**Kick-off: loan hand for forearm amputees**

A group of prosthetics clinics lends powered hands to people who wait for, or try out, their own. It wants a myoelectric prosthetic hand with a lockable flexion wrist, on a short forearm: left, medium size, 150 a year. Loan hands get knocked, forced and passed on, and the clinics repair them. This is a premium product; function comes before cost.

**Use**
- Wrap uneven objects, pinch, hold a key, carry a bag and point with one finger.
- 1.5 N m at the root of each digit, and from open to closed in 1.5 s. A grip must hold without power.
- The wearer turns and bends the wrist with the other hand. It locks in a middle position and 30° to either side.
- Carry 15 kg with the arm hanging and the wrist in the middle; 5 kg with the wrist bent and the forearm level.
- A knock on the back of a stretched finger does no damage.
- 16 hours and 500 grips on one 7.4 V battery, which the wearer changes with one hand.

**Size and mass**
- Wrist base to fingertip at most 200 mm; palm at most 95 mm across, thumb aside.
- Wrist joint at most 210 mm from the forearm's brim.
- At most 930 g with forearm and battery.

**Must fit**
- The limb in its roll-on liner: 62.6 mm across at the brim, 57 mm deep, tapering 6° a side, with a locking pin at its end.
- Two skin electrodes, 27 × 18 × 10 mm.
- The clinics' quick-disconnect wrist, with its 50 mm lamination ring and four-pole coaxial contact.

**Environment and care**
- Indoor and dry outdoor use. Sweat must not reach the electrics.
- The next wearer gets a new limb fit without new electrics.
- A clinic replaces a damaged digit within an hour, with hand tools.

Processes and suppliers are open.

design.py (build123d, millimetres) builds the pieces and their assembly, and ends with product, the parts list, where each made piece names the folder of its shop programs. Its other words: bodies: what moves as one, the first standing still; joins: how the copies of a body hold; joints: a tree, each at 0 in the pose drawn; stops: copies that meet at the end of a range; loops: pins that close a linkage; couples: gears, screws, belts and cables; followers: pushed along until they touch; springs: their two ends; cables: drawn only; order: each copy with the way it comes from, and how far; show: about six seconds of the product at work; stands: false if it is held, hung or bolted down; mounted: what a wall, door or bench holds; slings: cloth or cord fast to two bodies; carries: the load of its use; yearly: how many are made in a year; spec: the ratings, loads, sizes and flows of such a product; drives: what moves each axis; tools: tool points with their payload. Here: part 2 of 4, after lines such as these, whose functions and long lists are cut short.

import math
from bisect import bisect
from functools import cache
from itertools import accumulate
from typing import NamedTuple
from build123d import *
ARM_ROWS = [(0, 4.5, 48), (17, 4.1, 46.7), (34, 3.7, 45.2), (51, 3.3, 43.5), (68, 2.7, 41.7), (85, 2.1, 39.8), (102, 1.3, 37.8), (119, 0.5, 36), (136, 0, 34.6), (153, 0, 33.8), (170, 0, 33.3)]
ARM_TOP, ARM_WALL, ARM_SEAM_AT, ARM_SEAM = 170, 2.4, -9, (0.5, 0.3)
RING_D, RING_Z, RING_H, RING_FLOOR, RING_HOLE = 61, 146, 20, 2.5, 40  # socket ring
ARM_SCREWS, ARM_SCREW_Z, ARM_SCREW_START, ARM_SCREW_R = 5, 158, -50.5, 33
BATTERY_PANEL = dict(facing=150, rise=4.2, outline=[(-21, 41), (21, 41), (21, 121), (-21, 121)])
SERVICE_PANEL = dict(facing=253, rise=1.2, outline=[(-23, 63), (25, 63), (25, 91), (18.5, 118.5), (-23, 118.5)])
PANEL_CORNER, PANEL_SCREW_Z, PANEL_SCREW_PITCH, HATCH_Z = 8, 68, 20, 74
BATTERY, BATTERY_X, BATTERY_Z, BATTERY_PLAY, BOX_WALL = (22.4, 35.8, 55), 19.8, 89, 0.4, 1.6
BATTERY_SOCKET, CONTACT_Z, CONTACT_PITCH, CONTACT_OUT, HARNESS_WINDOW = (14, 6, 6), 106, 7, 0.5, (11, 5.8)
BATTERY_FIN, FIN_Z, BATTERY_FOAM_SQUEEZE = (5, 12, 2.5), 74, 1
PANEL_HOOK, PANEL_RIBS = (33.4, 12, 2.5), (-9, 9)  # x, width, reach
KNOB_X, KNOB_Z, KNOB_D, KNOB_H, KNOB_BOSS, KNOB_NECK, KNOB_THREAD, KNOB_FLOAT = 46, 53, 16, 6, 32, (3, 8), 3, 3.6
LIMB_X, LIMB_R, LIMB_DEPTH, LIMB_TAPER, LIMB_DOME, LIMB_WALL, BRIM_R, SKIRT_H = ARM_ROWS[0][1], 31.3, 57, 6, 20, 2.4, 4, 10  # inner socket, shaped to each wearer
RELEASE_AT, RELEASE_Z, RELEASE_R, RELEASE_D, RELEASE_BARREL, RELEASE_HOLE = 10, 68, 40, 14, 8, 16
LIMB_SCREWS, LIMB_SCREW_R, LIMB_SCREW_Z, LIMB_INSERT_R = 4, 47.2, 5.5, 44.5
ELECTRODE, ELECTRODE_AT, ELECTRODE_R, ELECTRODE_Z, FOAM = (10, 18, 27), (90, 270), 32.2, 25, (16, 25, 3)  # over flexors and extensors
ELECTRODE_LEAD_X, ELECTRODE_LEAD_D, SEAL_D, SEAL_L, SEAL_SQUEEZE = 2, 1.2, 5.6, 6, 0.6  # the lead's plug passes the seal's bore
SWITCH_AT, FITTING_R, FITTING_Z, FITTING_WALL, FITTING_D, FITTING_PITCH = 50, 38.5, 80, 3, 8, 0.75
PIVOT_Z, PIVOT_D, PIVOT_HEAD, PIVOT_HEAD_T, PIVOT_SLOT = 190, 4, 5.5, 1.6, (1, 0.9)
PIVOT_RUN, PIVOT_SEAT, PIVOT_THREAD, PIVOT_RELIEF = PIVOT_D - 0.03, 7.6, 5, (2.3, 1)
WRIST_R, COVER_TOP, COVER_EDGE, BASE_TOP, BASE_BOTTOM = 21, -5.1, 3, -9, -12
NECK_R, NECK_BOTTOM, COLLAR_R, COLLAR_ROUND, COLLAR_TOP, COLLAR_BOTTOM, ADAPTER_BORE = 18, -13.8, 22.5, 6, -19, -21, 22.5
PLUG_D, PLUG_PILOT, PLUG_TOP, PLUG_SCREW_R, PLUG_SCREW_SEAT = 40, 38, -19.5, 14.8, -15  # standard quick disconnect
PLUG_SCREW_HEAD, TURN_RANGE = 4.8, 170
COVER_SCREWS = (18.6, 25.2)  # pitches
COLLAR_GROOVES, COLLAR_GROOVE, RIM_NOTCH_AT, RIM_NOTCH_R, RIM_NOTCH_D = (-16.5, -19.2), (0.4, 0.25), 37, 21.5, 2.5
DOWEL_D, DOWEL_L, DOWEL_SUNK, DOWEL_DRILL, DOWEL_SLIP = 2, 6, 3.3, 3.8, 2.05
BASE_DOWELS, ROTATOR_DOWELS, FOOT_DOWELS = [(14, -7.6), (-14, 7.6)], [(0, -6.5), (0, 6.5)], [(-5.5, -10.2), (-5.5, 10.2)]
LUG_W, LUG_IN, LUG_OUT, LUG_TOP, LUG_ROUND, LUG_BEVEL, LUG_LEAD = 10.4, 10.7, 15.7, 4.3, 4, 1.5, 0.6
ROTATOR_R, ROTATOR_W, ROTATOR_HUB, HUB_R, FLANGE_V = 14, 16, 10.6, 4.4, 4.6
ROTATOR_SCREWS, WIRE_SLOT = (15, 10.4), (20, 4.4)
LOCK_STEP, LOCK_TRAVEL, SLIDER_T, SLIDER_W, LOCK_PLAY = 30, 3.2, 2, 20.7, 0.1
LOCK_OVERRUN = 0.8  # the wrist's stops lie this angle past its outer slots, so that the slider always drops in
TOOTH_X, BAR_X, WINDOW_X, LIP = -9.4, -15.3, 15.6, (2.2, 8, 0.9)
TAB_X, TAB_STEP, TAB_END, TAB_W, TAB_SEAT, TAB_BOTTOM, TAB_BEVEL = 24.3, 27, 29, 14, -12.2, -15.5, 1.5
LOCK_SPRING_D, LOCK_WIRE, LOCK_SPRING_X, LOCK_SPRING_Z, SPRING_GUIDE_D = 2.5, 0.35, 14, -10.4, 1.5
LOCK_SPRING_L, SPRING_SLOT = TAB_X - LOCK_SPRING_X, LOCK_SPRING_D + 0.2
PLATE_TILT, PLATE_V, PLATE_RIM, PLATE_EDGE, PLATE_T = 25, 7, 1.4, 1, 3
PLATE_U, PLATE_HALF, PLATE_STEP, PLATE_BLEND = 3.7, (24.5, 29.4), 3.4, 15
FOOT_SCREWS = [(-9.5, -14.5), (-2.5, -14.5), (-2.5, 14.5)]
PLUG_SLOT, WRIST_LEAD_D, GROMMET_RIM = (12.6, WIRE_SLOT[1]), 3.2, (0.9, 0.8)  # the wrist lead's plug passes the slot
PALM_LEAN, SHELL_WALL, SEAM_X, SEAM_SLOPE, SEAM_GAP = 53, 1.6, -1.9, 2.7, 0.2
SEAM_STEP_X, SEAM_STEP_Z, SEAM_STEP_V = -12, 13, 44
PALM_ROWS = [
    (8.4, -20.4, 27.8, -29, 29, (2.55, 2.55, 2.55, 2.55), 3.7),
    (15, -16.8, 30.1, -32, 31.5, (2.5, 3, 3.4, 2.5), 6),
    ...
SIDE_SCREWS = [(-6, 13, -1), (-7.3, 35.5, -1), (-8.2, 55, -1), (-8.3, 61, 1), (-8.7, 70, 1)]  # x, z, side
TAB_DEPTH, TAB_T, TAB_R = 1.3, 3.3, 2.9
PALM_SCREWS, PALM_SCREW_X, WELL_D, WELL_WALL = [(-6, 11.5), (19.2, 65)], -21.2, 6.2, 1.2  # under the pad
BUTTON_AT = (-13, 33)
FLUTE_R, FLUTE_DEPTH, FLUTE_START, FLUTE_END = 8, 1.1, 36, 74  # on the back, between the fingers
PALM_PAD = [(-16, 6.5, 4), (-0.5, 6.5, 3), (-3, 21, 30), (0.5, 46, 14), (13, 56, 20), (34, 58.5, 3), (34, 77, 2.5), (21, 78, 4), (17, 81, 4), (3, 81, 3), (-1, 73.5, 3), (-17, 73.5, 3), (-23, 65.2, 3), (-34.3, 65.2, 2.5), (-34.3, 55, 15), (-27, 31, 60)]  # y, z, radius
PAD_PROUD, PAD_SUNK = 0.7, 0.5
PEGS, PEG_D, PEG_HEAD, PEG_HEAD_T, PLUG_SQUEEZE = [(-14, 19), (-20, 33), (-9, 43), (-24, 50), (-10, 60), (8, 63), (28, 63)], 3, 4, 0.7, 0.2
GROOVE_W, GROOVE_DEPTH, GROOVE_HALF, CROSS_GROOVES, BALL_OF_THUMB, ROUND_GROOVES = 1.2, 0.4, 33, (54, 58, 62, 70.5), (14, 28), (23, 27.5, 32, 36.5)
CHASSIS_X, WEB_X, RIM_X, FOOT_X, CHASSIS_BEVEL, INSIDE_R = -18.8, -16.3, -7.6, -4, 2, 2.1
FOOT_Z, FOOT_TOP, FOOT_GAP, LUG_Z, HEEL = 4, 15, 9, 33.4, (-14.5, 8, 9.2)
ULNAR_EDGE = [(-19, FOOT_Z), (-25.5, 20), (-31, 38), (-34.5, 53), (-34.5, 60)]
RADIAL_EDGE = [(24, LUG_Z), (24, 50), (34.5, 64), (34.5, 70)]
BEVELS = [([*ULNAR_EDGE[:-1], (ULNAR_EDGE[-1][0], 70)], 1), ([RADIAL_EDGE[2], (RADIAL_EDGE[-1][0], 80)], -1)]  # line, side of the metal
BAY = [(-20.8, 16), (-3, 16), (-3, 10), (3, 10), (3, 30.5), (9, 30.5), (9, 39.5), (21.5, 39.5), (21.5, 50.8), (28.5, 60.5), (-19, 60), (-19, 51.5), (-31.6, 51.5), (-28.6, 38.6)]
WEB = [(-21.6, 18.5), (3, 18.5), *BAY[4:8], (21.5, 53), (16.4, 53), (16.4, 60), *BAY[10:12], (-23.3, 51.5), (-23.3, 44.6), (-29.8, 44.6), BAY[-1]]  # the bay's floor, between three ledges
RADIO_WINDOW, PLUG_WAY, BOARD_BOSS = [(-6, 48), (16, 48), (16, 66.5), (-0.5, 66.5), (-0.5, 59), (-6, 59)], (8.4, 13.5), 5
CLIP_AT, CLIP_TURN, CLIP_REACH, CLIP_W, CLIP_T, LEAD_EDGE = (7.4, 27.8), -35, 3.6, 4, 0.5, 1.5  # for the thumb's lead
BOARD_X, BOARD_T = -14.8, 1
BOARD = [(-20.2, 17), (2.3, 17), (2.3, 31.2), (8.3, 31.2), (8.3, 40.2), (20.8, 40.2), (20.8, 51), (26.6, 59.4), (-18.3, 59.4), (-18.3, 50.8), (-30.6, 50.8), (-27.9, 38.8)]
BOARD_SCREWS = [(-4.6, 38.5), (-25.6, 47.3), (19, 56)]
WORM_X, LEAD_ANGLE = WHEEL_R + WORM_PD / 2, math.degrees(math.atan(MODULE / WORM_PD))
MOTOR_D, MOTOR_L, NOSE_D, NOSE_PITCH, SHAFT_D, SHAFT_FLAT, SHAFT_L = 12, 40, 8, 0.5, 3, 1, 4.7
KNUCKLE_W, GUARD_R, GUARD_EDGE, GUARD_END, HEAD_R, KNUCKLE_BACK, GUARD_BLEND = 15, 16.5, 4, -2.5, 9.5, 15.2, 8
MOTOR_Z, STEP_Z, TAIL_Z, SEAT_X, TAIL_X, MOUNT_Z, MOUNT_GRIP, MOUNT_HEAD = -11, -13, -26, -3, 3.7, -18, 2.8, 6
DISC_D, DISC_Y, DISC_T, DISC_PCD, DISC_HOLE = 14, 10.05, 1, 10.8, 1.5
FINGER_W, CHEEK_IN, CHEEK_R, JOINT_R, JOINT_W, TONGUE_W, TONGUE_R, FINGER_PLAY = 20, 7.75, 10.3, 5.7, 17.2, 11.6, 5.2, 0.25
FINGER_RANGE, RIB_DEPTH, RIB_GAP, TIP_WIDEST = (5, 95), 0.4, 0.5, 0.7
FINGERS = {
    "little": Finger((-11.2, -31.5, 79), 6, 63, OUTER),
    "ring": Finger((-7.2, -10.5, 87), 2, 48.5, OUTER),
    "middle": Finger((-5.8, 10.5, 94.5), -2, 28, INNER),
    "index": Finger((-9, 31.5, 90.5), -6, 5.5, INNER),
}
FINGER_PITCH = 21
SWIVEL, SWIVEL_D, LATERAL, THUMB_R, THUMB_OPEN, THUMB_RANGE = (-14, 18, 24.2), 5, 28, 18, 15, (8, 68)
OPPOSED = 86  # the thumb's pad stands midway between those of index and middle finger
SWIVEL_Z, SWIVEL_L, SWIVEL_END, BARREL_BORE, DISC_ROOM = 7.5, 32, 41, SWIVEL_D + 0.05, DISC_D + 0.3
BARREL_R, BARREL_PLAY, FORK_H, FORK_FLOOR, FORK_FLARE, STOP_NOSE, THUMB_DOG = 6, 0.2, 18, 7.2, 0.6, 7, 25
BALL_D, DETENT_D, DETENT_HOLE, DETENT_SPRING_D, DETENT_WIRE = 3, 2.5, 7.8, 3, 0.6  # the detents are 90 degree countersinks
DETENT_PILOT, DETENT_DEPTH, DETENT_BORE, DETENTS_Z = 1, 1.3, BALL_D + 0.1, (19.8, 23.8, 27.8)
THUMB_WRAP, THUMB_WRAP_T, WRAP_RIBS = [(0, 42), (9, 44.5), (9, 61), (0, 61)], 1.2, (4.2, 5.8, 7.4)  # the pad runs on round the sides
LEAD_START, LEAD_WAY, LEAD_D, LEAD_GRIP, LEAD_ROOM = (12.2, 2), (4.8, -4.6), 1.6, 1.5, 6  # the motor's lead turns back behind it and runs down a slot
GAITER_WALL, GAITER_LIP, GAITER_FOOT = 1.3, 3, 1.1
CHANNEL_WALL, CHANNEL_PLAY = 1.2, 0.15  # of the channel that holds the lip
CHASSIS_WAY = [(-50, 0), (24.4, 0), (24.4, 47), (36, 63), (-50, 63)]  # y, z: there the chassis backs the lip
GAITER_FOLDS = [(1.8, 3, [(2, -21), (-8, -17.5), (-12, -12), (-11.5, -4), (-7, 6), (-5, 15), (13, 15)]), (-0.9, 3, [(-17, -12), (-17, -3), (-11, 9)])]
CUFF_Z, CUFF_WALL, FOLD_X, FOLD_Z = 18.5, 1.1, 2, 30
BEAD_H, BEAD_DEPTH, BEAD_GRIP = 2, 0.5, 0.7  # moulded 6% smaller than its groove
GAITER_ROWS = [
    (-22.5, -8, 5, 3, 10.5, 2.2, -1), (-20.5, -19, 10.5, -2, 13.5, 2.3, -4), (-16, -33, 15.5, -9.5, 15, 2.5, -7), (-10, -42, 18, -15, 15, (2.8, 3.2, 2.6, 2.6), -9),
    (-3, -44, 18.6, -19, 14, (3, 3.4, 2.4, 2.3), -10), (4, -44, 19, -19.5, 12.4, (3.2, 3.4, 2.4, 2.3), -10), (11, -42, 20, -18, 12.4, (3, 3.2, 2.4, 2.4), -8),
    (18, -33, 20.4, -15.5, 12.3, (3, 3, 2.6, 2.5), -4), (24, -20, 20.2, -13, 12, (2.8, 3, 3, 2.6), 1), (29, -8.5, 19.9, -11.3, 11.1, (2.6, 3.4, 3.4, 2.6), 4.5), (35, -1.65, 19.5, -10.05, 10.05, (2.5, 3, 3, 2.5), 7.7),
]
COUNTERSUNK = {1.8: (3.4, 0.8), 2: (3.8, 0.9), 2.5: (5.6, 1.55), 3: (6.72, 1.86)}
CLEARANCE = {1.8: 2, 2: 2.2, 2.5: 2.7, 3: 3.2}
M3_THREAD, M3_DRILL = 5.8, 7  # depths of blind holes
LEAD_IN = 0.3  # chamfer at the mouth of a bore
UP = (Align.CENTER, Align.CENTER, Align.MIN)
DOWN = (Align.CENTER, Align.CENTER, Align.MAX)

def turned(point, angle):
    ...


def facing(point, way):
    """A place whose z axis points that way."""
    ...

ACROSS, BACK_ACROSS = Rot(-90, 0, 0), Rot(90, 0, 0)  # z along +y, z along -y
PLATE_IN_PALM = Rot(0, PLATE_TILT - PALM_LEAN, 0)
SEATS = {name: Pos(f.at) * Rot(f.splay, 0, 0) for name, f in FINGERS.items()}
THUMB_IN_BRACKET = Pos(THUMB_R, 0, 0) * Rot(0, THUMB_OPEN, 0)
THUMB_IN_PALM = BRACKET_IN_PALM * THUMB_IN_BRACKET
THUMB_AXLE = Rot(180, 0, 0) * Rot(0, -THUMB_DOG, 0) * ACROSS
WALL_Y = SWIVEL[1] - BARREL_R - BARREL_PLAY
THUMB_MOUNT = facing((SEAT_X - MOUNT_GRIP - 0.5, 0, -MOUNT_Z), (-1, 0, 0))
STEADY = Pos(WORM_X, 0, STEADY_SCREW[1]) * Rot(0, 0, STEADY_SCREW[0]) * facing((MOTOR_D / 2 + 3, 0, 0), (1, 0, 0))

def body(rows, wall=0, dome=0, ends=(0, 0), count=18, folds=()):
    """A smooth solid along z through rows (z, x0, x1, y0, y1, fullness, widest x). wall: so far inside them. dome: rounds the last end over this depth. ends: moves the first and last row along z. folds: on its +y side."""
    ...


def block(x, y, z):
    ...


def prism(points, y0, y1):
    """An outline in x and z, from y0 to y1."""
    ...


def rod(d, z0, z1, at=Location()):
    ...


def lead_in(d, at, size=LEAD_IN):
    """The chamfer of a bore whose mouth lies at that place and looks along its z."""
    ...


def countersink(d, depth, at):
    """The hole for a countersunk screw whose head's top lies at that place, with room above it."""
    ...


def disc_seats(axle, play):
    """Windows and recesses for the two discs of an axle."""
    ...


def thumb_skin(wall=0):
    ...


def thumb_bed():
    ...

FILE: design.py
def thumb_grooves():
    """Whorls like those of a fingerprint."""
    with BuildPart() as rings:
        with BuildSketch(Plane.YZ.offset(-4)), Locations((0, 57)):
            for k in (4, 3, 2, 1, 0):
                Ellipse(2 + 1.6 * k, 3.5 + 2.3 * k)
                Ellipse(2 + 1.6 * k - RIB_GAP, 3.5 + 2.3 * k - RIB_GAP, mode=Mode.SUBTRACT)
        extrude(amount=12)
    sides = [block((x, x + RIB_GAP), (-14, 14), (THUMB_WRAP[1][1] + 1, 75)) for x in WRAP_RIBS]
    return [ring - thumb_skin(RIB_DEPTH) for ring in (*rings.solids(), *sides)]


def bead_band():
    return block((-20, 30), (-20, 20), (CUFF_Z, CUFF_Z + BEAD_H))


def make_thumb_shell():
    end, half, slot = MOTOR_L - MOTOR_Z + LEAD_ROOM, KNUCKLE_W / 2 + 0.1, LEAD_D / 2 + 0.2
    bridge = [(-9, CUFF_Z - 0.2), (SEAT_X - LEAD_GRIP - 0.6, CUFF_Z - 0.2), (SEAT_X - LEAD_GRIP, CUFF_Z + 1), (SEAT_X - LEAD_GRIP, CUFF_Z + BEAD_H + 1), (-9, CUFF_Z + BEAD_H + 1)]
    with BuildPart() as part:
        add(thumb_skin())
        add(thumb_bed(), mode=Mode.SUBTRACT)
        # Room for tail and motor. The bore runs on at its full size, so that the lead turns back at whatever angle the motor seats
        add(block((SEAT_X, TAIL_X + 1), (-half, half), (10, 0.3 - TAIL_Z)), mode=Mode.SUBTRACT)
        add(rod(MOTOR_D + 0.4, 10, end, Pos(WORM_X, 0, 0)), mode=Mode.SUBTRACT)
        # The lead's way is open to the mouth, so that the shell slides on over the lead and its plug stays outside. A bridge grips it on the tail
        add(rod(3, 10, end - 1, Pos(LEAD_WAY)), mode=Mode.SUBTRACT)
        add(prism([(-9, 10), *bridge, (-9, 31), (0, 33), (LEAD_WAY[0], 41), (LEAD_WAY[0] + 2, 41), (LEAD_WAY[0] + 2, 10)], LEAD_WAY[1] - slot, LEAD_WAY[1] + slot), mode=Mode.SUBTRACT)
        # Groove for the gaiter's bead
        add(bead_band() - thumb_skin(BEAD_DEPTH), mode=Mode.SUBTRACT)
        add(countersink(3, 4, THUMB_MOUNT), mode=Mode.SUBTRACT)
        # A small screw in the side steadies the shell on the motor's can
        add([countersink(1.8, COUNTERSUNK[1.8][1], STEADY), rod(1.45, -4, 0, STEADY)], mode=Mode.SUBTRACT)
    return part.part


def make_thumb_pad():
    with BuildPart() as part:
        add(thumb_skin())
        add(thumb_bed(), mode=Mode.INTERSECT)
        add(thumb_grooves(), mode=Mode.SUBTRACT)
    return part.part


def bracket_outline():
    """Seen along the swivel: barrel, fork, and the two faces that stop on the chassis.."""
    lateral, reach = (lambda *p: turned(p, -LATERAL)), BARREL_R + BARREL_PLAY
    deep, end = SWIVEL[0] - CHASSIS_X, THUMB_R + FORK_H / 2
    heel = lambda y: (deep / math.sin(math.radians(OPPOSED)) - y / math.tan(math.radians(OPPOSED)), y)
    with BuildSketch() as outline:
        Circle(BARREL_R)
        Polygon(heel(DISC_Y), heel(0), (0, 0), lateral(-reach, -3), lateral(-reach, -STOP_NOSE), lateral(2 - reach, -STOP_NOSE), (FORK_FLOOR - 3, -DISC_Y), (end, -DISC_Y), (end, DISC_Y), align=None)
        fillet([v for v in outline.vertices() if 3 < v.Y < 5.5 and v.X > 0], 1.6)
        with Locations((FORK_FLOOR + end, 0)):
            RectangleRounded(2 * end, 2 * CHEEK_IN, INSIDE_R, mode=Mode.SUBTRACT)
        chamfer([v for v in outline.vertices().group_by(Axis.X)[-1] if abs(v.Y) < CHEEK_IN + 0.1], FORK_FLARE)
    return outline.sketch


def detent_places():
    return [Pos(0, 0, z - SWIVEL[2]) * Rot(0, 0, 180 - angle) * facing((BARREL_R, 0, 0), (1, 0, 0)) for angle in (LATERAL, OPPOSED) for z in DETENTS_Z]


def make_thumb_bracket():
    """The barrel is hardened where the balls run."""
    with BuildPart() as part:
        extrude(bracket_outline(), amount=FORK_H / 2, both=True)
        with BuildSketch(Plane.XZ):
            SlotCenterToCenter(2 * THUMB_R, FORK_H + 0.02)
        extrude(amount=20, both=True, mode=Mode.INTERSECT)
        Hole(BARREL_BORE / 2)
        add(disc_seats(THUMB_IN_BRACKET * THUMB_AXLE, 0.015), mode=Mode.SUBTRACT)
        add([lead_in(BARREL_BORE, side * Pos(0, 0, FORK_H / 2)) for side in (Location(), Rot(180, 0, 0))], mode=Mode.SUBTRACT)
        for place in detent_places():
            add([lead_in(DETENT_PILOT, place, (DETENT_D - DETENT_PILOT) / 2), rod(DETENT_PILOT, -DETENT_DEPTH, 0, place)], mode=Mode.SUBTRACT)
    return part.part


@cache
def gaiter_skin(wall=0):
    return body(GAITER_ROWS, wall, ends=(wall, wall / 2), count=40, folds=GAITER_FOLDS if wall >= 0 else ())


def above_plate(gap):
    return PLATE_IN_PALM * block((-60, 60), (-60, 80), (PLATE_V + PLATE_T + gap, 100))


@cache
def gaiter_cuff():
    """The boot turns inward at its collar and runs back down the thumb to a bead. This length unrolls as the thumb swings out."""
    with BuildPart() as cuff:
        add(gaiter_skin(GAITER_WALL / 3) & block((-50, 30), (-30, 30), (CUFF_Z, GAITER_ROWS[-1][0] - 1)))
        add(block((-60, FOLD_X), (-40, 40), (0, FOLD_Z)) - thumb_skin(-CUFF_WALL), mode=Mode.SUBTRACT)
        add([thumb_skin(BEAD_DEPTH + BEAD_GRIP), thumb_skin() & block((-20, 30), (-20, 20), (CUFF_Z + BEAD_H, 40))], mode=Mode.SUBTRACT)
        add(rod(COUNTERSUNK[3][0] + 0.4, -3, 0, THUMB_MOUNT), mode=Mode.SUBTRACT)
    return cuff.part


@cache
def gaiter_lip():
    return gaiter_skin(-GAITER_LIP) & THUMB_IN_PALM.inverse() * (palm_skin(SHELL_WALL) & above_plate(-0.6))


def make_gaiter():
    """Shore A 10 silicone. With the thumb opposed and open it is stretched to twice its length, and pulls with 0.2 N a mm at a bond that bears 2."""
    with BuildPart() as part:
        add(gaiter_lip())
        add(gaiter_skin())
        add(THUMB_IN_PALM.inverse() * palm_skin(SHELL_WALL + GAITER_FOOT), mode=Mode.SUBTRACT)
        add(gaiter_skin(GAITER_WALL), mode=Mode.SUBTRACT)
        add(gaiter_cuff())
    return part.part


# ---------------------------------------------------------------- Palm


def seat_point(finger, across, along):
    y, z = turned((across, along), finger.splay)
    return (finger.at[1] + y, finger.at[2] + z)


def chassis_outline():
    little, ring, middle, index = FINGERS.values()
    neck = KNUCKLE_W / 2 - 0.5

    def step(low, high, side):
        """Where the end of the lower seat meets the side of the higher one."""
        a, b = Vector(seat_point(low, 0, STEP_Z)), Vector(turned((1, 0), low.splay))
        c, d = Vector(seat_point(high, side * neck, STEP_Z)), Vector(turned((0, 1), high.splay))
        p = a + b * ((c - a).cross(d).Z / b.cross(d).Z)
        return [(p.X, p.Y), (c.X, c.Y)]

    edge = lambda f, y: (y, seat_point(f, 0, STEP_Z)[1] + (y - seat_point(f, 0, STEP_Z)[0]) * math.tan(math.radians(f.splay)))
    steps = [step(index, middle, 1), step(ring, middle, -1), step(little, ring, -1)]
    top = [edge(index, RADIAL_EDGE[-1][0]), *steps[0], *steps[1][::-1], *steps[2][::-1], edge(little, ULNAR_EDGE[-1][0])]
    lug = RADIAL_EDGE[0][0]
    window = [(WALL_Y, FOOT_TOP), (WALL_Y, LUG_Z)]
    with BuildSketch() as outline:
        Polygon(ULNAR_EDGE[0], (21.5, FOOT_Z), (lug, 11), (lug, FOOT_TOP), *window, *RADIAL_EDGE[:-1], *top, *ULNAR_EDGE[-2:0:-1], align=None)
        near = lambda points: [v for v in outline.vertices() if min(math.dist((v.X, v.Y), p) for p in points) < 0.01]
        fillet(near([s[0] for s in steps]), INSIDE_R)
        fillet(near([RADIAL_EDGE[1]]), 8)
        # Reliefs in the corners of the thumb's window
        with Locations((WALL_Y + 1.5, FOOT_TOP + 1.5), (WALL_Y + 1.5, LUG_Z - 1.5)):
            Circle(INSIDE_R + 0.1, mode=Mode.SUBTRACT)
    return outline.sketch


def bay_outline(corners):
    with BuildSketch() as bay:
        Polygon(*corners, align=None)
        fillet(bay.vertices(), INSIDE_R)
    return bay.sketch


def plug_way():
    """A notch in the foot, over the wrist plate's slot."""
    with BuildSketch() as notch:
        RectangleRounded(PLUG_WAY[0], 2 * PLUG_WAY[1], INSIDE_R)
    return notch.sketch


def heel_outline():
    """Room for the gaiter's lip."""
    with BuildSketch() as heel, Locations(HEEL[:2]):
        RectangleRounded(15, 30, INSIDE_R, align=(Align.MAX, Align.MIN))
    return heel.sketch


def channel_outline(finger):
    low = TAIL_Z - (3 if finger is FINGERS["little"] else 10)
    with BuildSketch() as channel, Locations(Location(seat_point(finger, 0, low / 2 - 3), finger.splay)):
        RectangleRounded(KNUCKLE_W + 0.06, -low - 6, INSIDE_R)
    return channel.sketch


def mount_place(finger):
    """Under the head of the screw that holds a finger."""
    return facing((finger.at[0] + SEAT_X - MOUNT_GRIP, *seat_point(finger, 0, MOUNT_Z)), (-1, 0, 0))


def make_chassis():
    level = Plane.YZ.offset
    with BuildPart() as part:
        extrude(level(CHASSIS_X) * chassis_outline(), amount=FOOT_X - CHASSIS_X, dir=(1, 0, 0))
        add(block((RIM_X, 0), (-50, 50), (FOOT_TOP, 90)), mode=Mode.SUBTRACT)
        # The thumb's lead runs over these edges
        fillet([e for e in part.faces().filter_by(Plane.YZ).edges() if e.center().Y > RADIAL_EDGE[0][0] - 0.01 and LUG_Z < e.center().Z < RADIAL_EDGE[2][1]], LEAD_EDGE)
        # Bevels that clear the rounded sides of the palm shell
        for line, side in BEVELS:
            for a, b in zip(line, line[1:]):
                way = Vector(0, b[0] - a[0], b[1] - a[1]).normalized()
                inward, corner = Vector(0, way.Z, -way.Y) * side, Vector(CHASSIS_X, *a) - way * 8
                wedge = Wire.make_polygon([corner + inward * (CHASSIS_BEVEL + 1) - (1, 0, 0), corner - inward - (1, 0, 0), corner - inward + (CHASSIS_BEVEL + 1, 0, 0)])
                add(Solid.extrude(Face(wedge), way * (math.dist(a, b) + 16)), mode=Mode.SUBTRACT)
        add(block((RIM_X, 0), (-FOOT_GAP, FOOT_GAP), (0, 20)), mode=Mode.SUBTRACT)
        # Boss for the lead's clip
        add(rod(BOARD_BOSS, RIM_X, FOOT_X, facing((0, *CLIP_AT), (1, 0, 0))))
        add(rod(2, RIM_X - 1, FOOT_X, facing((0, *CLIP_AT), (1, 0, 0))), mode=Mode.SUBTRACT)
        add(rod(1.6, RIM_X - 2, FOOT_X, facing((0, *CLIP_AT), (1, 0, 0))), mode=Mode.SUBTRACT)
        extrude(level(BOARD_X) * bay_outline(BAY), amount=20, dir=(1, 0, 0), mode=Mode.SUBTRACT)
        extrude(level(WEB_X) * bay_outline(WEB), amount=5, dir=(1, 0, 0), mode=Mode.SUBTRACT)
        add(rod(BOARD_BOSS, WEB_X, BOARD_X, facing((0, *BOARD_SCREWS[0]), (1, 0, 0))))
        extrude(level(CHASSIS_X) * bay_outline(RADIO_WINDOW), amount=20, dir=(1, 0, 0), mode=Mode.SUBTRACT)
        extrude(level(BOARD_X) * plug_way(), amount=20, dir=(1, 0, 0), mode=Mode.SUBTRACT)
        for y, z in BOARD_SCREWS:
            add(rod(2, CHASSIS_X, BOARD_X, facing((0, y, z), (1, 0, 0))), mode=Mode.SUBTRACT)
        for finger in FINGERS.values():
            extrude(level(finger.at[0] + SEAT_X) * channel_outline(finger), amount=20, dir=(1, 0, 0), mode=Mode.SUBTRACT)
            add([rod(CLEARANCE[3], -5, 0, mount_place(finger)), rod(MOUNT_HEAD, 0, 12, mount_place(finger))], mode=Mode.SUBTRACT)
        for y, z in PALM_SCREWS:
            add(rod(2.5, CHASSIS_X, RIM_X, facing((0, y, z), (1, 0, 0))), mode=Mode.SUBTRACT)
        extrude(heel_outline(), amount=HEEL[2], mode=Mode.SUBTRACT)
        # The slanted foot on the wrist plate
        foot = PLATE_V + PLATE_T
        add(PLATE_IN_PALM * block((-30, 30), (-30, 30), (-10, foot)), mode=Mode.SUBTRACT)
        for u, y in FOOT_SCREWS:
            add([rod(3, foot, foot + M3_THREAD, PLATE_IN_PALM * Pos(u, y)), rod(2.5, foot, foot + M3_DRILL, PLATE_IN_PALM * Pos(u, y))], mode=Mode.SUBTRACT)
        add([rod(DOWEL_D, foot, foot + DOWEL_DRILL, PLATE_IN_PALM * Pos(at)) for at in FOOT_DOWELS], mode=Mode.SUBTRACT)
        # Swivel pin, H7, and the detents' bores
        add(rod(SWIVEL_D, 0, SWIVEL_END, Pos(SWIVEL[:2])), mode=Mode.SUBTRACT)
        add([rod(DETENT_BORE, WALL_Y - DETENT_HOLE, WALL_Y + 1, Pos(SWIVEL[0], 0, z) * ACROSS) for z in DETENTS_Z], mode=Mode.SUBTRACT)
        add([lead_in(DETENT_BORE, Pos(SWIVEL[0], WALL_Y, z) * ACROSS) for z in DETENTS_Z], mode=Mode.SUBTRACT)
    return part.part


def make_control_board():
    with BuildPart() as part:
        with BuildSketch() as outline:
            Polygon(*BOARD, align=None)
            fillet(outline.vertices(), 1.5)
            with Locations(*BOARD_SCREWS):
                Circle(CLEARANCE[2] / 2, mode=Mode.SUBTRACT)
        extrude(amount=BOARD_T)
    return part.part


@cache
def palm_skin(wall=0):
    return PLATE_IN_PALM * body(PALM_ROWS, wall, ends=(-wall / 2, wall / 2), count=14)


def on_skin(start, way):
    """The place where a ray from outside meets the palm, facing outward."""
    point, normal = palm_skin().find_intersection_points(Axis(start, way))[0]
    return facing(point, normal)


@cache
def side_screw_places():
    """x lies along the wrist plate: the way in which the back cover slides off."""
    off, places = Plane(PLATE_IN_PALM).x_dir, [Plane(on_skin((x, 60 * side, z), (0, -side, 0))) for x, z, side in SIDE_SCREWS]
    return [Plane(p.origin, x_dir=off, z_dir=p.z_dir - off * p.z_dir.dot(off)).location for p in places]


@cache
def button_place():
    return on_skin((40, *BUTTON_AT), (-1, 0, 0)) * Pos(0, 0, -0.6)


def cover_tabs(play=0):
    with BuildPart() as tab:
        with BuildSketch(Plane.XY.offset(-TAB_DEPTH)), Locations((3, 0)):
            SlotCenterToCenter(6, 2 * (TAB_R + play))
        extrude(amount=-TAB_T - play)
    return [place * tab.part for place in side_screw_places()]


def finger_room(wall=0):
    """All that lies beyond the palm's end, which steps from knuckle to knuckle."""
    side = [(-30, -11 - wall), (5.6 + wall / 2, -11 - wall), (15, -3.6 - wall * 1.2), (30, -3.6 - wall * 1.2), (30, 34), (-30, 34)]
    low, high = FINGER_PITCH / 2 + 0.8 * wall, FINGER_PITCH / 2 - 1.2 - 0.8 * wall
    spans = {"little": (-20, low), "ring": (-high, low), "middle": (-high, high), "index": (-low, 20)}
    return Solid.make_loft([SEATS[name] * Wire.make_polygon([(x, y, z) for x, z in side]) for name in FINGERS for y in spans[name]], ruled=True)


def knuckle_room(name):
    front = HEAD_R + (2 if name == "little" else 0.2)
    with BuildPart() as room:
        for z, back in ((STEP_Z - 0.2, KNUCKLE_BACK + 0.3), (-7.5, KNUCKLE_BACK + 0.3), (-2.5, GUARD_R + 0.3)):
            with BuildSketch(Plane.XY.offset(z)) as level:
                with Locations(((back - front) / 2, 0)):
                    Rectangle(back + front, KNUCKLE_W + 1.3)
                fillet(level.vertices().group_by(Axis.X)[-1], GUARD_EDGE)
        loft(ruled=True)
    return SEATS[name] * room.part


def seam(side, gap=SEAM_GAP):
    """All that lies on the back's side of the seam (1) or on the palm's (-1). At the thumb's opening it steps, so that the shell ends blunt."""
    shift = side * gap / 2
    step = block((SEAM_STEP_X, 10), (26, 60), (SEAM_STEP_Z + shift, 60)) & PLATE_IN_PALM * block((-40, 40), (0, 70), (0, SEAM_STEP_V - shift))
    back = Pos(SEAM_X, 0, 0) * Rot(0, -SEAM_SLOPE, 0) * block((shift, 60), (-60, 60), (-30, 120)) + step
    return back if side > 0 else block((-50, 20), (-55, 55), (-25, 110)) - back


def flutes(wall=0):
    """They run out toward the wrist."""
    found = []
    for y in (-FINGER_PITCH, 0, FINGER_PITCH):
        start, end = ((on_skin((40, y * share, z), (-1, 0, 0)) * Pos(0, 0, FLUTE_R - depth)).position for share, z, depth in ((0.9, FLUTE_START, 0), (1, FLUTE_END, FLUTE_DEPTH)))
        found.append(rod(2 * (FLUTE_R + wall), -2 - wall, 60, facing(start, end - start)))
    return found

@cache
def palm_wall():
    with BuildPart() as hollow:
        add(palm_skin(SHELL_WALL))
        add([finger_room(SHELL_WALL), *flutes(SHELL_WALL)], mode=Mode.SUBTRACT)
    with BuildPart() as wall:
        add(palm_skin())
        add([finger_room(), *flutes()], mode=Mode.SUBTRACT)
        add(hollow.part, mode=Mode.SUBTRACT)
        add([knuckle_room(name) for name in FINGERS], mode=Mode.SUBTRACT)
        add(THUMB_IN_PALM * gaiter_skin(), mode=Mode.SUBTRACT)
    return wall.part


def palm_grooves():
    """Across the roots of the fingers, and round the ball of the thumb."""
    with BuildSketch() as lines:
        with Locations(BALL_OF_THUMB):
            for r in reversed(ROUND_GROOVES):
                Circle(r + GROOVE_W / 2)
                Circle(r - GROOVE_W / 2, mode=Mode.SUBTRACT)
        with Locations((-GROOVE_HALF, 16)):
            Rectangle(GROOVE_HALF + 6, CROSS_GROOVES[0] - 19, align=Align.MIN, mode=Mode.INTERSECT)
        for z in CROSS_GROOVES:
            with Locations((0 if z < 68 else 10, z)):
                SlotOverall(2 * GROOVE_HALF - (0 if z < 68 else 20), GROOVE_W)
    return [Solid.extrude(Plane.YZ.offset(-30) * face, (14, 0, 0)) - palm_skin(GROOVE_DEPTH - PAD_PROUD) for face in lines.faces()]


def pad_field(play=0):
    with BuildPart() as field:
        with BuildSketch(Plane.YZ.offset(-30)) as outline:
            Polygon(*(corner[:2] for corner in PALM_PAD), align=None)
            for y, z, radius in PALM_PAD:
                fillet(outline.vertices().sort_by_distance((y, z, 0))[0], radius)
            if play:
                offset(amount=play)
        extrude(amount=14, dir=(1, 0, 0))
    return field.part


def well_places():
    return [facing((CHASSIS_X, *seat_point(finger, 0, MOUNT_Z)), (-1, 0, 0)) for finger in FINGERS.values()]


def peg_places():
    return [facing((0, y, z), (-1, 0, 0)) for y, z in PEGS]


def make_palm_pad():
    """Shore A 40 silicone. It buttons into the shell, shuts the wells with four plugs, and peels off for the screws."""
    with BuildPart() as part:
        add(palm_skin(-PAD_PROUD) & pad_field())
        add([palm_skin(PAD_SUNK), *palm_grooves()], mode=Mode.SUBTRACT)
        add([rod(WELL_D + PLUG_SQUEEZE, 0.4, 6, well) & palm_skin(0) for well in well_places()])
        for place in peg_places():
            add(rod(PEG_D, 15, 30, place) & palm_skin(0) - palm_skin(SHELL_WALL + PEG_HEAD_T / 2))
            add(rod(PEG_HEAD, 15, 30, place) & palm_skin(SHELL_WALL) - palm_skin(SHELL_WALL + PEG_HEAD_T))
    return part.part


def gaiter_channel():
    """Runs behind the opening wherever the chassis doesn't, and on under the back cover's edge."""
    floor, in_palm = SHELL_WALL + GAITER_FOOT, lambda wall: THUMB_IN_PALM * gaiter_skin(wall)
    with BuildPart() as channel:
        add(in_palm(-GAITER_LIP - CHANNEL_PLAY - CHANNEL_WALL) & palm_skin(SHELL_WALL / 2) & above_plate(0.2))
        add([palm_skin(floor + CHANNEL_WALL), seam(1, -2 * SEAM_GAP) - palm_skin(SHELL_WALL + 2 * CHANNEL_PLAY)], mode=Mode.SUBTRACT)
        add(in_palm(-GAITER_LIP - CHANNEL_PLAY) - palm_skin(floor), mode=Mode.SUBTRACT)
        add(in_palm(GAITER_WALL), mode=Mode.SUBTRACT)
        add(Solid.extrude(Face(Wire.make_polygon([(-30, y, z) for y, z in CHASSIS_WAY])), (60, 0, 0)), mode=Mode.SUBTRACT)
        # The index motor's way in
        add(SEATS["index"] * block((WORM_X, 40), (-MOTOR_D, MOTOR_D / 2 + 0.3), (MOTOR_Z - MOTOR_L - 0.5, 0)), mode=Mode.SUBTRACT)
    return channel.part


def make_palm_shell():
    with BuildPart() as part:
        add([palm_wall() & seam(-1), gaiter_channel()])
        add(pad_field(0.1) - palm_skin(PAD_SUNK), mode=Mode.SUBTRACT)
        add([*cover_tabs(0.2), *(rod(PEG_D, 15, 30, place) for place in peg_places())], mode=Mode.SUBTRACT)
        add([countersink(2, 3, place * Pos(0, 0, -0.1)) for place in side_screw_places()], mode=Mode.SUBTRACT)
        for y, z in PALM_SCREWS:
            add(rod(7, PALM_SCREW_X + 0.5, CHASSIS_X, facing((0, y, z), (1, 0, 0))))
            add(countersink(2.5, 4, facing((PALM_SCREW_X, y, z), (-1, 0, 0))), mode=Mode.SUBTRACT)
        # Wells through which the fingers' screws are reached
        for well in well_places():
            add(rod(WELL_D + 2 * WELL_WALL, 0.2, 6, well) & palm_skin(SHELL_WALL / 2))
            add(rod(WELL_D, 0, 6, well), mode=Mode.SUBTRACT)
    return part.part


def make_back_cover():
    with BuildPart() as part:
        add(palm_wall() & seam(1))
        add(SEATS["middle"] * PLATE_IN_PALM * block((-15, 0), (-FINGER_PITCH / 2, FINGER_PITCH / 2), (-CHEEK_R - 0.3, 0)), mode=Mode.SUBTRACT)
        add([tab & palm_skin(SHELL_WALL / 2) for tab in cover_tabs()])
        add([rod(3, -TAB_DEPTH - TAB_T, -TAB_DEPTH, place) for place in side_screw_places()], mode=Mode.SUBTRACT)
        add(rod(13, -FITTING_WALL, -0.5, button_place()))
        add([rod(FITTING_D + 0.2, -4, 0, button_place()), rod(10.6, 0, 3, button_place())], mode=Mode.SUBTRACT)
    return part.part


# ---------------------------------------------------------------- Wrist


def plate_outline(inset=0):
    """An oval of eight arcs."""
    a, b, n = *PLATE_HALF, PALM_ROWS[0][5][0]
    at = lambda k: (PLATE_U + math.copysign(abs(c := math.cos(k * math.pi / 8)) ** (2 / n), c) * (a - inset), math.copysign(abs(s := math.sin(k * math.pi / 8)) ** (2 / n), s) * (b - inset))
    with BuildSketch() as outline:
        with BuildLine():
            for k in range(-1, 15, 2):
                ThreePointArc(at(k), at(k + 1), at(k + 2))
        make_face()
    return outline.sketch


def plug_slot(grown=0):
    with BuildSketch() as slot:
        SlotOverall(*(size + 2 * grown for size in PLUG_SLOT))
    return slot.sketch


def make_wrist_plate():
    top = PLATE_V + PLATE_T
    with BuildPart() as part:
        with BuildSketch(Plane.XY.offset(PLATE_V)) as rim:
            add(plate_outline())
            fillet(rim.vertices(), PLATE_BLEND)
        extrude(amount=PLATE_RIM)
        fillet(part.edges().group_by(Axis.Z)[0], PLATE_EDGE)
        extrude(Plane.XY.offset(PLATE_V) * plate_outline(PLATE_STEP), amount=PLATE_T)
        add([countersink(3, 4, place * Pos(0, 0, top)) for place in GridLocations(*ROTATOR_SCREWS, 2, 2)], mode=Mode.SUBTRACT)
        add([countersink(3, 4, facing((u, y, PLATE_V), (0, 0, -1))) for u, y in FOOT_SCREWS], mode=Mode.SUBTRACT)
        extrude(plug_slot(), amount=top, mode=Mode.SUBTRACT)
        add([rod(DOWEL_SLIP, PLATE_V, top, Pos(at)) for at in ROTATOR_DOWELS + FOOT_DOWELS], mode=Mode.SUBTRACT)
    return part.part


def make_grommet():
    """Slit, so that it goes round the lead once the plug has passed."""
    with BuildPart() as part:
        extrude(plug_slot(0.05), amount=-PLATE_T)
        extrude(plug_slot(GROMMET_RIM[0]), amount=GROMMET_RIM[1])
        add([rod(WRIST_LEAD_D - 0.1, -PLATE_T, 1), block((0, 10), (-0.15, 0.15), (-PLATE_T, 1))], mode=Mode.SUBTRACT)
    return part.part


LOCK_TILTS = [PLATE_TILT - k * LOCK_STEP for k in range(3)]


def rotator_outline(slots=True):
    with BuildSketch() as outline:
        Circle(ROTATOR_R)
        with Locations((0, PLATE_V + 10)):
            Rectangle(40, 20, mode=Mode.SUBTRACT)
        for tilt in LOCK_TILTS if slots else ():
            with Locations(Location(turned((TOOTH_X + 0.3 - 5, BASE_TOP + SLIDER_T / 2), tilt), tilt)):
                SlotCenterToCenter(10, SLIDER_T + LOCK_PLAY, mode=Mode.SUBTRACT)
    return outline.sketch


def rotator_cheek():
    """Hub and flange on each side; the flange's two feet stop on the cover ring."""
    back, front = (lambda x: turned((x, COVER_TOP), LOCK_TILTS[0] + LOCK_OVERRUN)), (lambda x: turned((x, COVER_TOP), LOCK_TILTS[-1] - LOCK_OVERRUN))
    with BuildSketch() as cheek:
        Polygon(back(9.6), back(12), (back(12)[0], 9), (front(-10.4)[0], 9), front(-10.4), front(-8.6), (front(-8.6)[0], FLANGE_V), (-HUB_R, FLANGE_V), (-HUB_R, 0), (HUB_R, 0), (HUB_R, FLANGE_V), (back(9.6)[0], FLANGE_V), align=None)
        Circle(HUB_R)
        fillet([v for v in cheek.vertices() if abs(v.Y - FLANGE_V) < 0.01], 1.1)
        add(rotator_outline(slots=False), mode=Mode.INTERSECT)
    return cheek.sketch


def make_rotator():
    with BuildPart() as part:
        extrude(Plane.XZ * rotator_outline(), amount=ROTATOR_W / 2, both=True)
        extrude(Plane.XZ * rotator_cheek(), amount=ROTATOR_HUB, both=True)
        with BuildSketch(Plane.XY.offset(PLATE_V)):
            SlotOverall(*WIRE_SLOT)
        extrude(amount=-30, mode=Mode.SUBTRACT)
        for side in (ACROSS, BACK_ACROSS):
            add([rod(3, 0, PIVOT_SEAT, side), rod(PIVOT_D, PIVOT_SEAT, ROTATOR_HUB, side), lead_in(PIVOT_D, side * Pos(0, 0, ROTATOR_HUB))], mode=Mode.SUBTRACT)
        add([rod(DOWEL_D, PLATE_V - DOWEL_DRILL, PLATE_V, Pos(at)) for at in ROTATOR_DOWELS], mode=Mode.SUBTRACT)
        for place in GridLocations(*ROTATOR_SCREWS, 2, 2):
            add([rod(3, PLATE_V - M3_THREAD, PLATE_V, place), rod(2.5, PLATE_V - M3_DRILL, PLATE_V, place)], mode=Mode.SUBTRACT)
    return part.part


PIVOT_SHANK = LUG_OUT + 0.1 - PIVOT_SEAT


def make_pivot_pin():
    """A shoulder screw, one from each side. They leave the middle of the pivot free, and the wrist lead crosses the axis there."""
    with BuildPart() as part:
        Cylinder(PIVOT_HEAD / 2, PIVOT_HEAD_T, align=UP)
        chamfer(part.edges().sort_by(Axis.Z)[-1], 0.5)
        Cylinder(PIVOT_RUN / 2, PIVOT_SHANK, align=DOWN)
        chamfer(part.edges().sort_by(Axis.Z)[0], 0.15)
        add([rod(PIVOT_RELIEF[0], -PIVOT_SHANK - PIVOT_RELIEF[1], 0), rod(3, -PIVOT_SHANK - PIVOT_THREAD, -PIVOT_SHANK - PIVOT_RELIEF[1])])
        chamfer(part.edges().sort_by(Axis.Z)[0], LEAD_IN)
        with Locations((0, 0, PIVOT_HEAD_T)):
            Box(2 * PIVOT_HEAD, *PIVOT_SLOT, align=DOWN, mode=Mode.SUBTRACT)
    return part.part


def lug_outline(side):
    x, y, bevel = LUG_W / 2, LUG_OUT * side, LUG_BEVEL * side
    return [(-x, LUG_IN * side), (x, LUG_IN * side), (x, y - bevel), (x - LUG_BEVEL, y), (LUG_BEVEL - x, y), (-x, y - bevel)][::side]


BASE_WINDOW, COVER_WINDOW, LUG_WINDOW, WINDOW_R = (23.4, 16.8), (28, 16.8), (LUG_W + 0.4, 2 * LUG_OUT + 0.4), 1.6
LIP_POCKET = (LIP[0] + LOCK_TRAVEL, LIP[1] + 3.4)
RIM_NOTCHES = [turned((RIM_NOTCH_R, 0), side * RIM_NOTCH_AT) for side in (1, -1)]


def make_wrist_base():
    with BuildPart() as part:
        with BuildSketch(Plane.XY.offset(BASE_TOP)):
            for side in (1, -1):
                Polygon(*lug_outline(side), align=None)
        extrude(amount=LUG_TOP - BASE_TOP)
        with BuildSketch(Plane.XZ):
            with Locations((0, LUG_TOP - 10)):
                RectangleRounded(LUG_W, 20, LUG_ROUND)
        extrude(amount=20, both=True, mode=Mode.INTERSECT)
        # Lead-in for the rotator
        with BuildSketch(Plane.YZ):
            Polygon((-LUG_IN, LUG_TOP - LUG_LEAD), (LUG_IN, LUG_TOP - LUG_LEAD), (LUG_IN + 2 * LUG_LEAD, LUG_TOP + LUG_LEAD), (-LUG_IN - 2 * LUG_LEAD, LUG_TOP + LUG_LEAD), align=None)
        extrude(amount=LUG_W, both=True, mode=Mode.SUBTRACT)
        add(rod(2 * WRIST_R, BASE_BOTTOM, BASE_TOP))
        with BuildSketch(Plane.XY.offset(BASE_TOP)):
            RectangleRounded(*BASE_WINDOW, WINDOW_R)
            with Locations((LOCK_SPRING_X + 9.3, 0)):
                SlotOverall(20, SPRING_SLOT)
            with GridLocations(*COVER_SCREWS, 2, 2):
                Circle(CLEARANCE[2.5] / 2)
            with Locations(*BASE_DOWELS):
                Circle(DOWEL_SLIP / 2)
            with Locations(*RIM_NOTCHES):
                Circle(RIM_NOTCH_D / 2)
        extrude(amount=-5, mode=Mode.SUBTRACT)
        with BuildSketch(Plane.XY.offset(BASE_TOP)), Locations((BAR_X + LIP[0] - LIP_POCKET[0] / 2, 0)):
            RectangleRounded(*LIP_POCKET, WINDOW_R)
        extrude(amount=-LIP[2] - LOCK_PLAY, mode=Mode.SUBTRACT)
        add([rod(PIVOT_D, -20, 20, ACROSS), *(lead_in(PIVOT_D, side * Pos(0, 0, LUG_OUT)) for side in (ACROSS, BACK_ACROSS))], mode=Mode.SUBTRACT)
    return part.part


def cover_window():
    with BuildSketch() as window:
        RectangleRounded(*COVER_WINDOW, WINDOW_R)
        RectangleRounded(*LUG_WINDOW, WINDOW_R)
    return window.sketch


def slider_groove():
    with BuildSketch() as groove, Locations((BAR_X - LOCK_TRAVEL - 0.2 + 25, 0)):
        RectangleRounded(50, SLIDER_W + 2 * LOCK_PLAY, 5.9)
    return groove.sketch


def make_cover_ring():
    with BuildPart() as part:
        add(rod(2 * WRIST_R, BASE_TOP, COVER_TOP))
        fillet(part.edges().sort_by(Axis.Z)[-1], COVER_EDGE)
        extrude(cover_window(), amount=-20, mode=Mode.SUBTRACT)
        extrude(Plane.XY.offset(BASE_TOP) * slider_groove(), amount=SLIDER_T + LOCK_PLAY, mode=Mode.SUBTRACT)
        add([countersink(2.5, 5, place * Pos(0, 0, COVER_TOP)) for place in GridLocations(*COVER_SCREWS, 2, 2)], mode=Mode.SUBTRACT)
    return part.part


def slider_outline():
    half = SLIDER_W / 2
    with BuildSketch() as outline:
        Polygon((BAR_X, -half), (20.5, -half), (TAB_X, -TAB_W / 2), (TAB_END, -TAB_W / 2), (TAB_END, TAB_W / 2), (TAB_X, TAB_W / 2), (20.5, half), (BAR_X, half), align=None)
        fillet(outline.vertices().group_by(Axis.X)[0], 6)
        fillet([v for v in outline.vertices() if abs(v.X - TAB_X) < 0.01], 3.1)
        fillet(outline.vertices().group_by(Axis.X)[-1], 1)
    return outline.sketch


def slider_window():
    with BuildSketch() as window, Locations(((TOOTH_X + WINDOW_X) / 2, 0)):
        RectangleRounded(WINDOW_X - TOOTH_X, BASE_WINDOW[1], 1.1)
    return window.sketch


def make_lock_slider():
    top = BASE_TOP + SLIDER_T
    side = [(-20, BASE_TOP), (TAB_X, BASE_TOP), (TAB_X, TAB_SEAT), (TAB_STEP, TAB_SEAT), (TAB_STEP, TAB_BOTTOM), (TAB_END + 1, TAB_BOTTOM), (TAB_END + 1, top - TAB_BEVEL - 1), (TAB_END - TAB_BEVEL, top), (-20, top)]
    with BuildPart() as part:
        extrude(slider_outline(), amount=-20)
        add(prism(side, -15, 15), mode=Mode.INTERSECT)
        add(block((BAR_X, BAR_X + LIP[0]), (-LIP[1] / 2, LIP[1] / 2), (BASE_TOP - LIP[2], BASE_TOP)))
        extrude(slider_window(), amount=-20, mode=Mode.SUBTRACT)
        add(rod(SPRING_GUIDE_D, TAB_X, TAB_END, facing((0, 0, LOCK_SPRING_Z), (1, 0, 0))), mode=Mode.SUBTRACT)
    return part.part


def collar_groove_floor(z):
    arc = RadiusArc((NECK_R, NECK_BOTTOM), (COLLAR_R, COLLAR_TOP), COLLAR_ROUND).arc_center
    return round(min(arc.X + math.sqrt(COLLAR_ROUND**2 - (z - arc.Y) ** 2), COLLAR_R) - COLLAR_GROOVE[1], 1)


GROOVE_FLOORS = [collar_groove_floor(z) for z in COLLAR_GROOVES]


def make_wrist_adapter():
    neck, belt = (NECK_R, NECK_BOTTOM), (COLLAR_R, COLLAR_TOP)
    with BuildPart() as part:
        with BuildSketch(Plane.XZ):
            with BuildLine():
                Polyline(belt, (COLLAR_R, COLLAR_BOTTOM), (PLUG_PILOT / 2, COLLAR_BOTTOM), (PLUG_PILOT / 2, PLUG_TOP), (ADAPTER_BORE / 2, PLUG_TOP), (ADAPTER_BORE / 2, BASE_BOTTOM), (NECK_R, BASE_BOTTOM), neck)
                RadiusArc(neck, belt, COLLAR_ROUND)
            make_face()
            with Locations(*zip(GROOVE_FLOORS, COLLAR_GROOVES)):
                Rectangle(2, COLLAR_GROOVE[0], align=(Align.MIN, Align.MAX), mode=Mode.SUBTRACT)
        revolve(axis=Axis.Z)
        add([rod(DOWEL_D, BASE_BOTTOM - DOWEL_DRILL, BASE_BOTTOM, Pos(at)) for at in BASE_DOWELS], mode=Mode.SUBTRACT)
        add([rod(2.5, PLUG_TOP, BASE_BOTTOM, place) for place in GridLocations(*COVER_SCREWS, 2, 2)], mode=Mode.SUBTRACT)
        for place in PolarLocations(PLUG_SCREW_R, 4):
            add([rod(CLEARANCE[2.5], PLUG_TOP, BASE_BOTTOM, place), rod(PLUG_SCREW_HEAD, PLUG_SCREW_SEAT, BASE_BOTTOM, place)], mode=Mode.SUBTRACT)
    return part.part


# ---------------------------------------------------------------- Forearm


@cache
def arm_skin(grown=0):
    return Solid.make_loft([Wire.make_circle(r + grown, Plane((x, 0, z), x_dir=(0, 1, 0))) for z, x, r in ARM_ROWS])


def radial(angle, r, z):
    """A place on the forearm that faces outward, with y up."""
    return Rot(0, 0, angle) * Plane((r, 0, z), x_dir=(0, 1, 0), z_dir=(1, 0, 0)).location


@cache
def arm_bore():
    return Solid.make_loft([Wire.make_circle(r - ARM_WALL, Plane((x, 0, z - 0.5), x_dir=(0, 1, 0))) for z, x, r in ARM_ROWS])


def panel_room(panel, inset=0):
    with BuildPart() as room:
        with BuildSketch(radial(panel["facing"], 15, 0)) as outline:
            Polygon(*panel["outline"], align=None)
            fillet(outline.vertices(), PANEL_CORNER)
            if inset:
                offset(amount=-inset)
        extrude(amount=40)
    return room.part


@cache
def panel_screw_places():
    rays = [Plane(radial(SERVICE_PANEL["facing"], 60, PANEL_SCREW_Z) * Pos(side * PANEL_SCREW_PITCH / 2, 0)) for side in (1, -1)]
    hits = [arm_skin(SERVICE_PANEL["rise"]).find_intersection_points(Axis(ray.origin, -ray.z_dir))[0] for ray in rays]
    return [facing(point, normal) * Pos(0, 0, -0.1) for point, normal in hits]


def panel(which):
    with BuildPart() as part:
        add(arm_skin(which["rise"]) & panel_room(which))
        outer = part.faces().filter_by(GeomType.BSPLINE).sort_by(SortBy.AREA)[-1]
        fillet(outer.edges(), which["rise"] * 0.6)
        add(arm_skin(), mode=Mode.SUBTRACT)
    return part.part


ARM_SCREW_ANGLES = [ARM_SCREW_START + k * 360 / ARM_SCREWS for k in range(ARM_SCREWS)]
BOX = Rot(0, 0, BATTERY_PANEL["facing"])
BOX_FLOOR, BOX_HALF, BOX_Z = BATTERY_X - BATTERY[0] / 2 - CONTACT_OUT, BATTERY[1] / 2 + BATTERY_PLAY, (BATTERY_Z - BATTERY[2] / 2, BATTERY_Z + BATTERY[2] / 2 + 2 * BATTERY_PLAY)
BATTERY_PORT, KNOB = BOX * radial(0, BOX_FLOOR, CONTACT_Z), BOX * radial(0, KNOB_X, KNOB_Z)
KNOB_INSERTS = [KNOB, KNOB * Pos(0, 0, -4 - KNOB_FLOAT)]
BATTERY_FOAM = BOX * Pos(BATTERY_X - 1, BATTERY[1] / 2 - BATTERY_FOAM_SQUEEZE, BATTERY_Z) * ACROSS
LIMB = Pos(LIMB_X, 0, 0)
LIMB_SCREW_PLACES = [LIMB * radial((k + 0.5) * 360 / LIMB_SCREWS, LIMB_SCREW_R, LIMB_SCREW_Z) for k in range(LIMB_SCREWS)]
LIMB_INSERTS = [place * Pos(0, 0, LIMB_INSERT_R - LIMB_SCREW_R) for place in LIMB_SCREW_PLACES]
SENSORS = [LIMB * Rot(0, 0, angle) * Pos(ELECTRODE_R, 0, ELECTRODE_Z) * Rot(0, -LIMB_TAPER, 0) for angle in ELECTRODE_AT]
LINER = LIMB * Pos(0, 0, LIMB_DEPTH + LIMB_WALL) * Rot(0, 0, RELEASE_AT)
SEALS = [place * Pos(ELECTRODE_LEAD_X, 0, ELECTRODE[2] / 2 + 1) for place in SENSORS]


def panel_hook(play=0):
    x, wide, reach = PANEL_HOOK
    return BOX * block((x - 1.5 - play, x + play), (-wide / 2 - play, wide / 2 + play), (BOX_Z[1] - 2.5, BOX_Z[1] + reach + play))


def foam_seat(wall=0):
    return BATTERY_FOAM * block((-FOAM[0] / 2 - 0.2 - wall, FOAM[0] / 2 + 0.2 + wall), (-FOAM[1] / 2 - 0.2 - wall, FOAM[1] / 2 + 0.2 + wall), (0, FOAM[2] + wall))


def make_battery_panel():
    """It hooks in at the top and has one captive knob, so that the wearer changes the battery with one hand. Two ribs hold the battery on its contacts."""
    x, wide, _ = PANEL_HOOK
    with BuildPart() as part:
        add(panel(BATTERY_PANEL))
        add([BOX * block((BATTERY_X + BATTERY[0] / 2, 50), (y - 1, y + 1), (BOX_Z[0] + 6, BOX_Z[1] - 6)) & arm_skin(1) for y in PANEL_RIBS])
        add([BOX * block((x, 50), (-wide / 2, wide / 2), (BOX_Z[1] - 2.5, BOX_Z[1] - 0.2)) & arm_skin(1), panel_hook()])
        add(rod(KNOB_D - 4, -4, 0, KNOB))
        add([rod(5, -4, 0, KNOB), rod(4.4, -8, 0, KNOB)], mode=Mode.SUBTRACT)
    return part.part


def make_service_panel():
    with BuildPart() as part:
        add(panel(SERVICE_PANEL))
        add([countersink(1.8, 6, place) for place in panel_screw_places()], mode=Mode.SUBTRACT)
    return part.part


def make_forearm_shell():
    switch, (wide, high, deep) = radial(SWITCH_AT, FITTING_R, FITTING_Z), BATTERY_SOCKET
    with BuildPart() as room:
        add(arm_bore())
        add(block((-50, 50), (-50, 50), (RING_Z - 2, ARM_TOP + 10)), mode=Mode.SUBTRACT)
        add([rod(RING_D - 5, RING_Z - 16, RING_Z), rod(RING_D + 0.3, RING_Z, ARM_TOP + 1)])
        # Battery box, bosses and pads
        add([BOX * block((BOX_FLOOR - BOX_WALL, 50), (-BOX_HALF - BOX_WALL, BOX_HALF + BOX_WALL), (BOX_Z[0] - BOX_WALL, BOX_Z[1] + BOX_WALL)), foam_seat(BOX_WALL)], mode=Mode.SUBTRACT)
        add([BATTERY_PORT * block((-wide / 2 - BOX_WALL, wide / 2 + BOX_WALL), (-high / 2 - BOX_WALL, high / 2 + BOX_WALL), (-deep - BOX_WALL, 0)), panel_hook(BOX_WALL)], mode=Mode.SUBTRACT)
        add([rod(11, KNOB_BOSS - KNOB_X, 0, KNOB), rod(15, -FITTING_WALL, 10, switch), *(rod(5.5, -11, 0, place) for place in panel_screw_places())], mode=Mode.SUBTRACT)
    with BuildPart() as part:
        add(arm_skin())
        fillet(part.edges().sort_by(Axis.Z)[-1], 0.8)
        add(room.part, mode=Mode.SUBTRACT)
        add(Rot(0, 0, ARM_SEAM_AT) * block((0, 60), (-ARM_SEAM[0] / 2, ARM_SEAM[0] / 2), (1, ARM_TOP - 1)) - arm_skin(-ARM_SEAM[1]), mode=Mode.SUBTRACT)
        for angle in ARM_SCREW_ANGLES:
            place = radial(angle, ARM_SCREW_R, ARM_SCREW_Z)
            add([countersink(3, 4, place), rod(9, 0, 3, place)], mode=Mode.SUBTRACT)
        for place in LIMB_SCREW_PLACES:
            add([rod(CLEARANCE[3], -4, 0, place), rod(MOUNT_HEAD, 0, 2, place)], mode=Mode.SUBTRACT)
        # The battery's box is closed to the inside, but for a window behind its contacts, which their leads' plugs pass
        add([BOX * block((BOX_FLOOR, 50), (-BOX_HALF, BOX_HALF), BOX_Z), panel_hook(0.2), foam_seat()], mode=Mode.SUBTRACT)
        with Locations(BATTERY_PORT):
            Box(wide + 0.3, high + 0.3, deep, align=DOWN, mode=Mode.SUBTRACT)
            Box(*HARNESS_WINDOW, 2 * deep, align=DOWN, mode=Mode.SUBTRACT)
        add([rod(5, -4, KNOB_FLOAT, KNOB_INSERTS[1]), rod(4.4, -5, 0, KNOB_INSERTS[1])], mode=Mode.SUBTRACT)
        add(rod(RELEASE_HOLE, 30, 50, LIMB * radial(RELEASE_AT, 0, RELEASE_Z)), mode=Mode.SUBTRACT)  # for a fingertip on the liner lock's button
        add(panel_room(SERVICE_PANEL, 5) & radial(SERVICE_PANEL["facing"], 27, 0) * block((-17, 30), (HATCH_Z, ARM_TOP), (0, 30)), mode=Mode.SUBTRACT)
        add([rod(1.45, -12, 0, place) for place in panel_screw_places()], mode=Mode.SUBTRACT)
        add([rod(FITTING_D + 0.2, -FITTING_WALL, 0, switch), rod(12.5, 0, 8, switch)], mode=Mode.SUBTRACT)
    return part.part


def limb(grown=0):
    """The end of the wearer's arm."""
    mouth, depth = LIMB_R + grown, LIMB_DEPTH + grown
    with BuildPart() as part:
        with BuildSketch(Plane.XZ) as half:
            Polygon((0, 0), (mouth, 0), (mouth - depth * math.tan(math.radians(LIMB_TAPER)), depth), (0, depth), align=None)
            fillet(half.vertices().group_by(Axis.Y)[-1].sort_by(Axis.X)[-1], LIMB_DOME + grown)
        revolve(axis=Axis.Z)
    return part.part
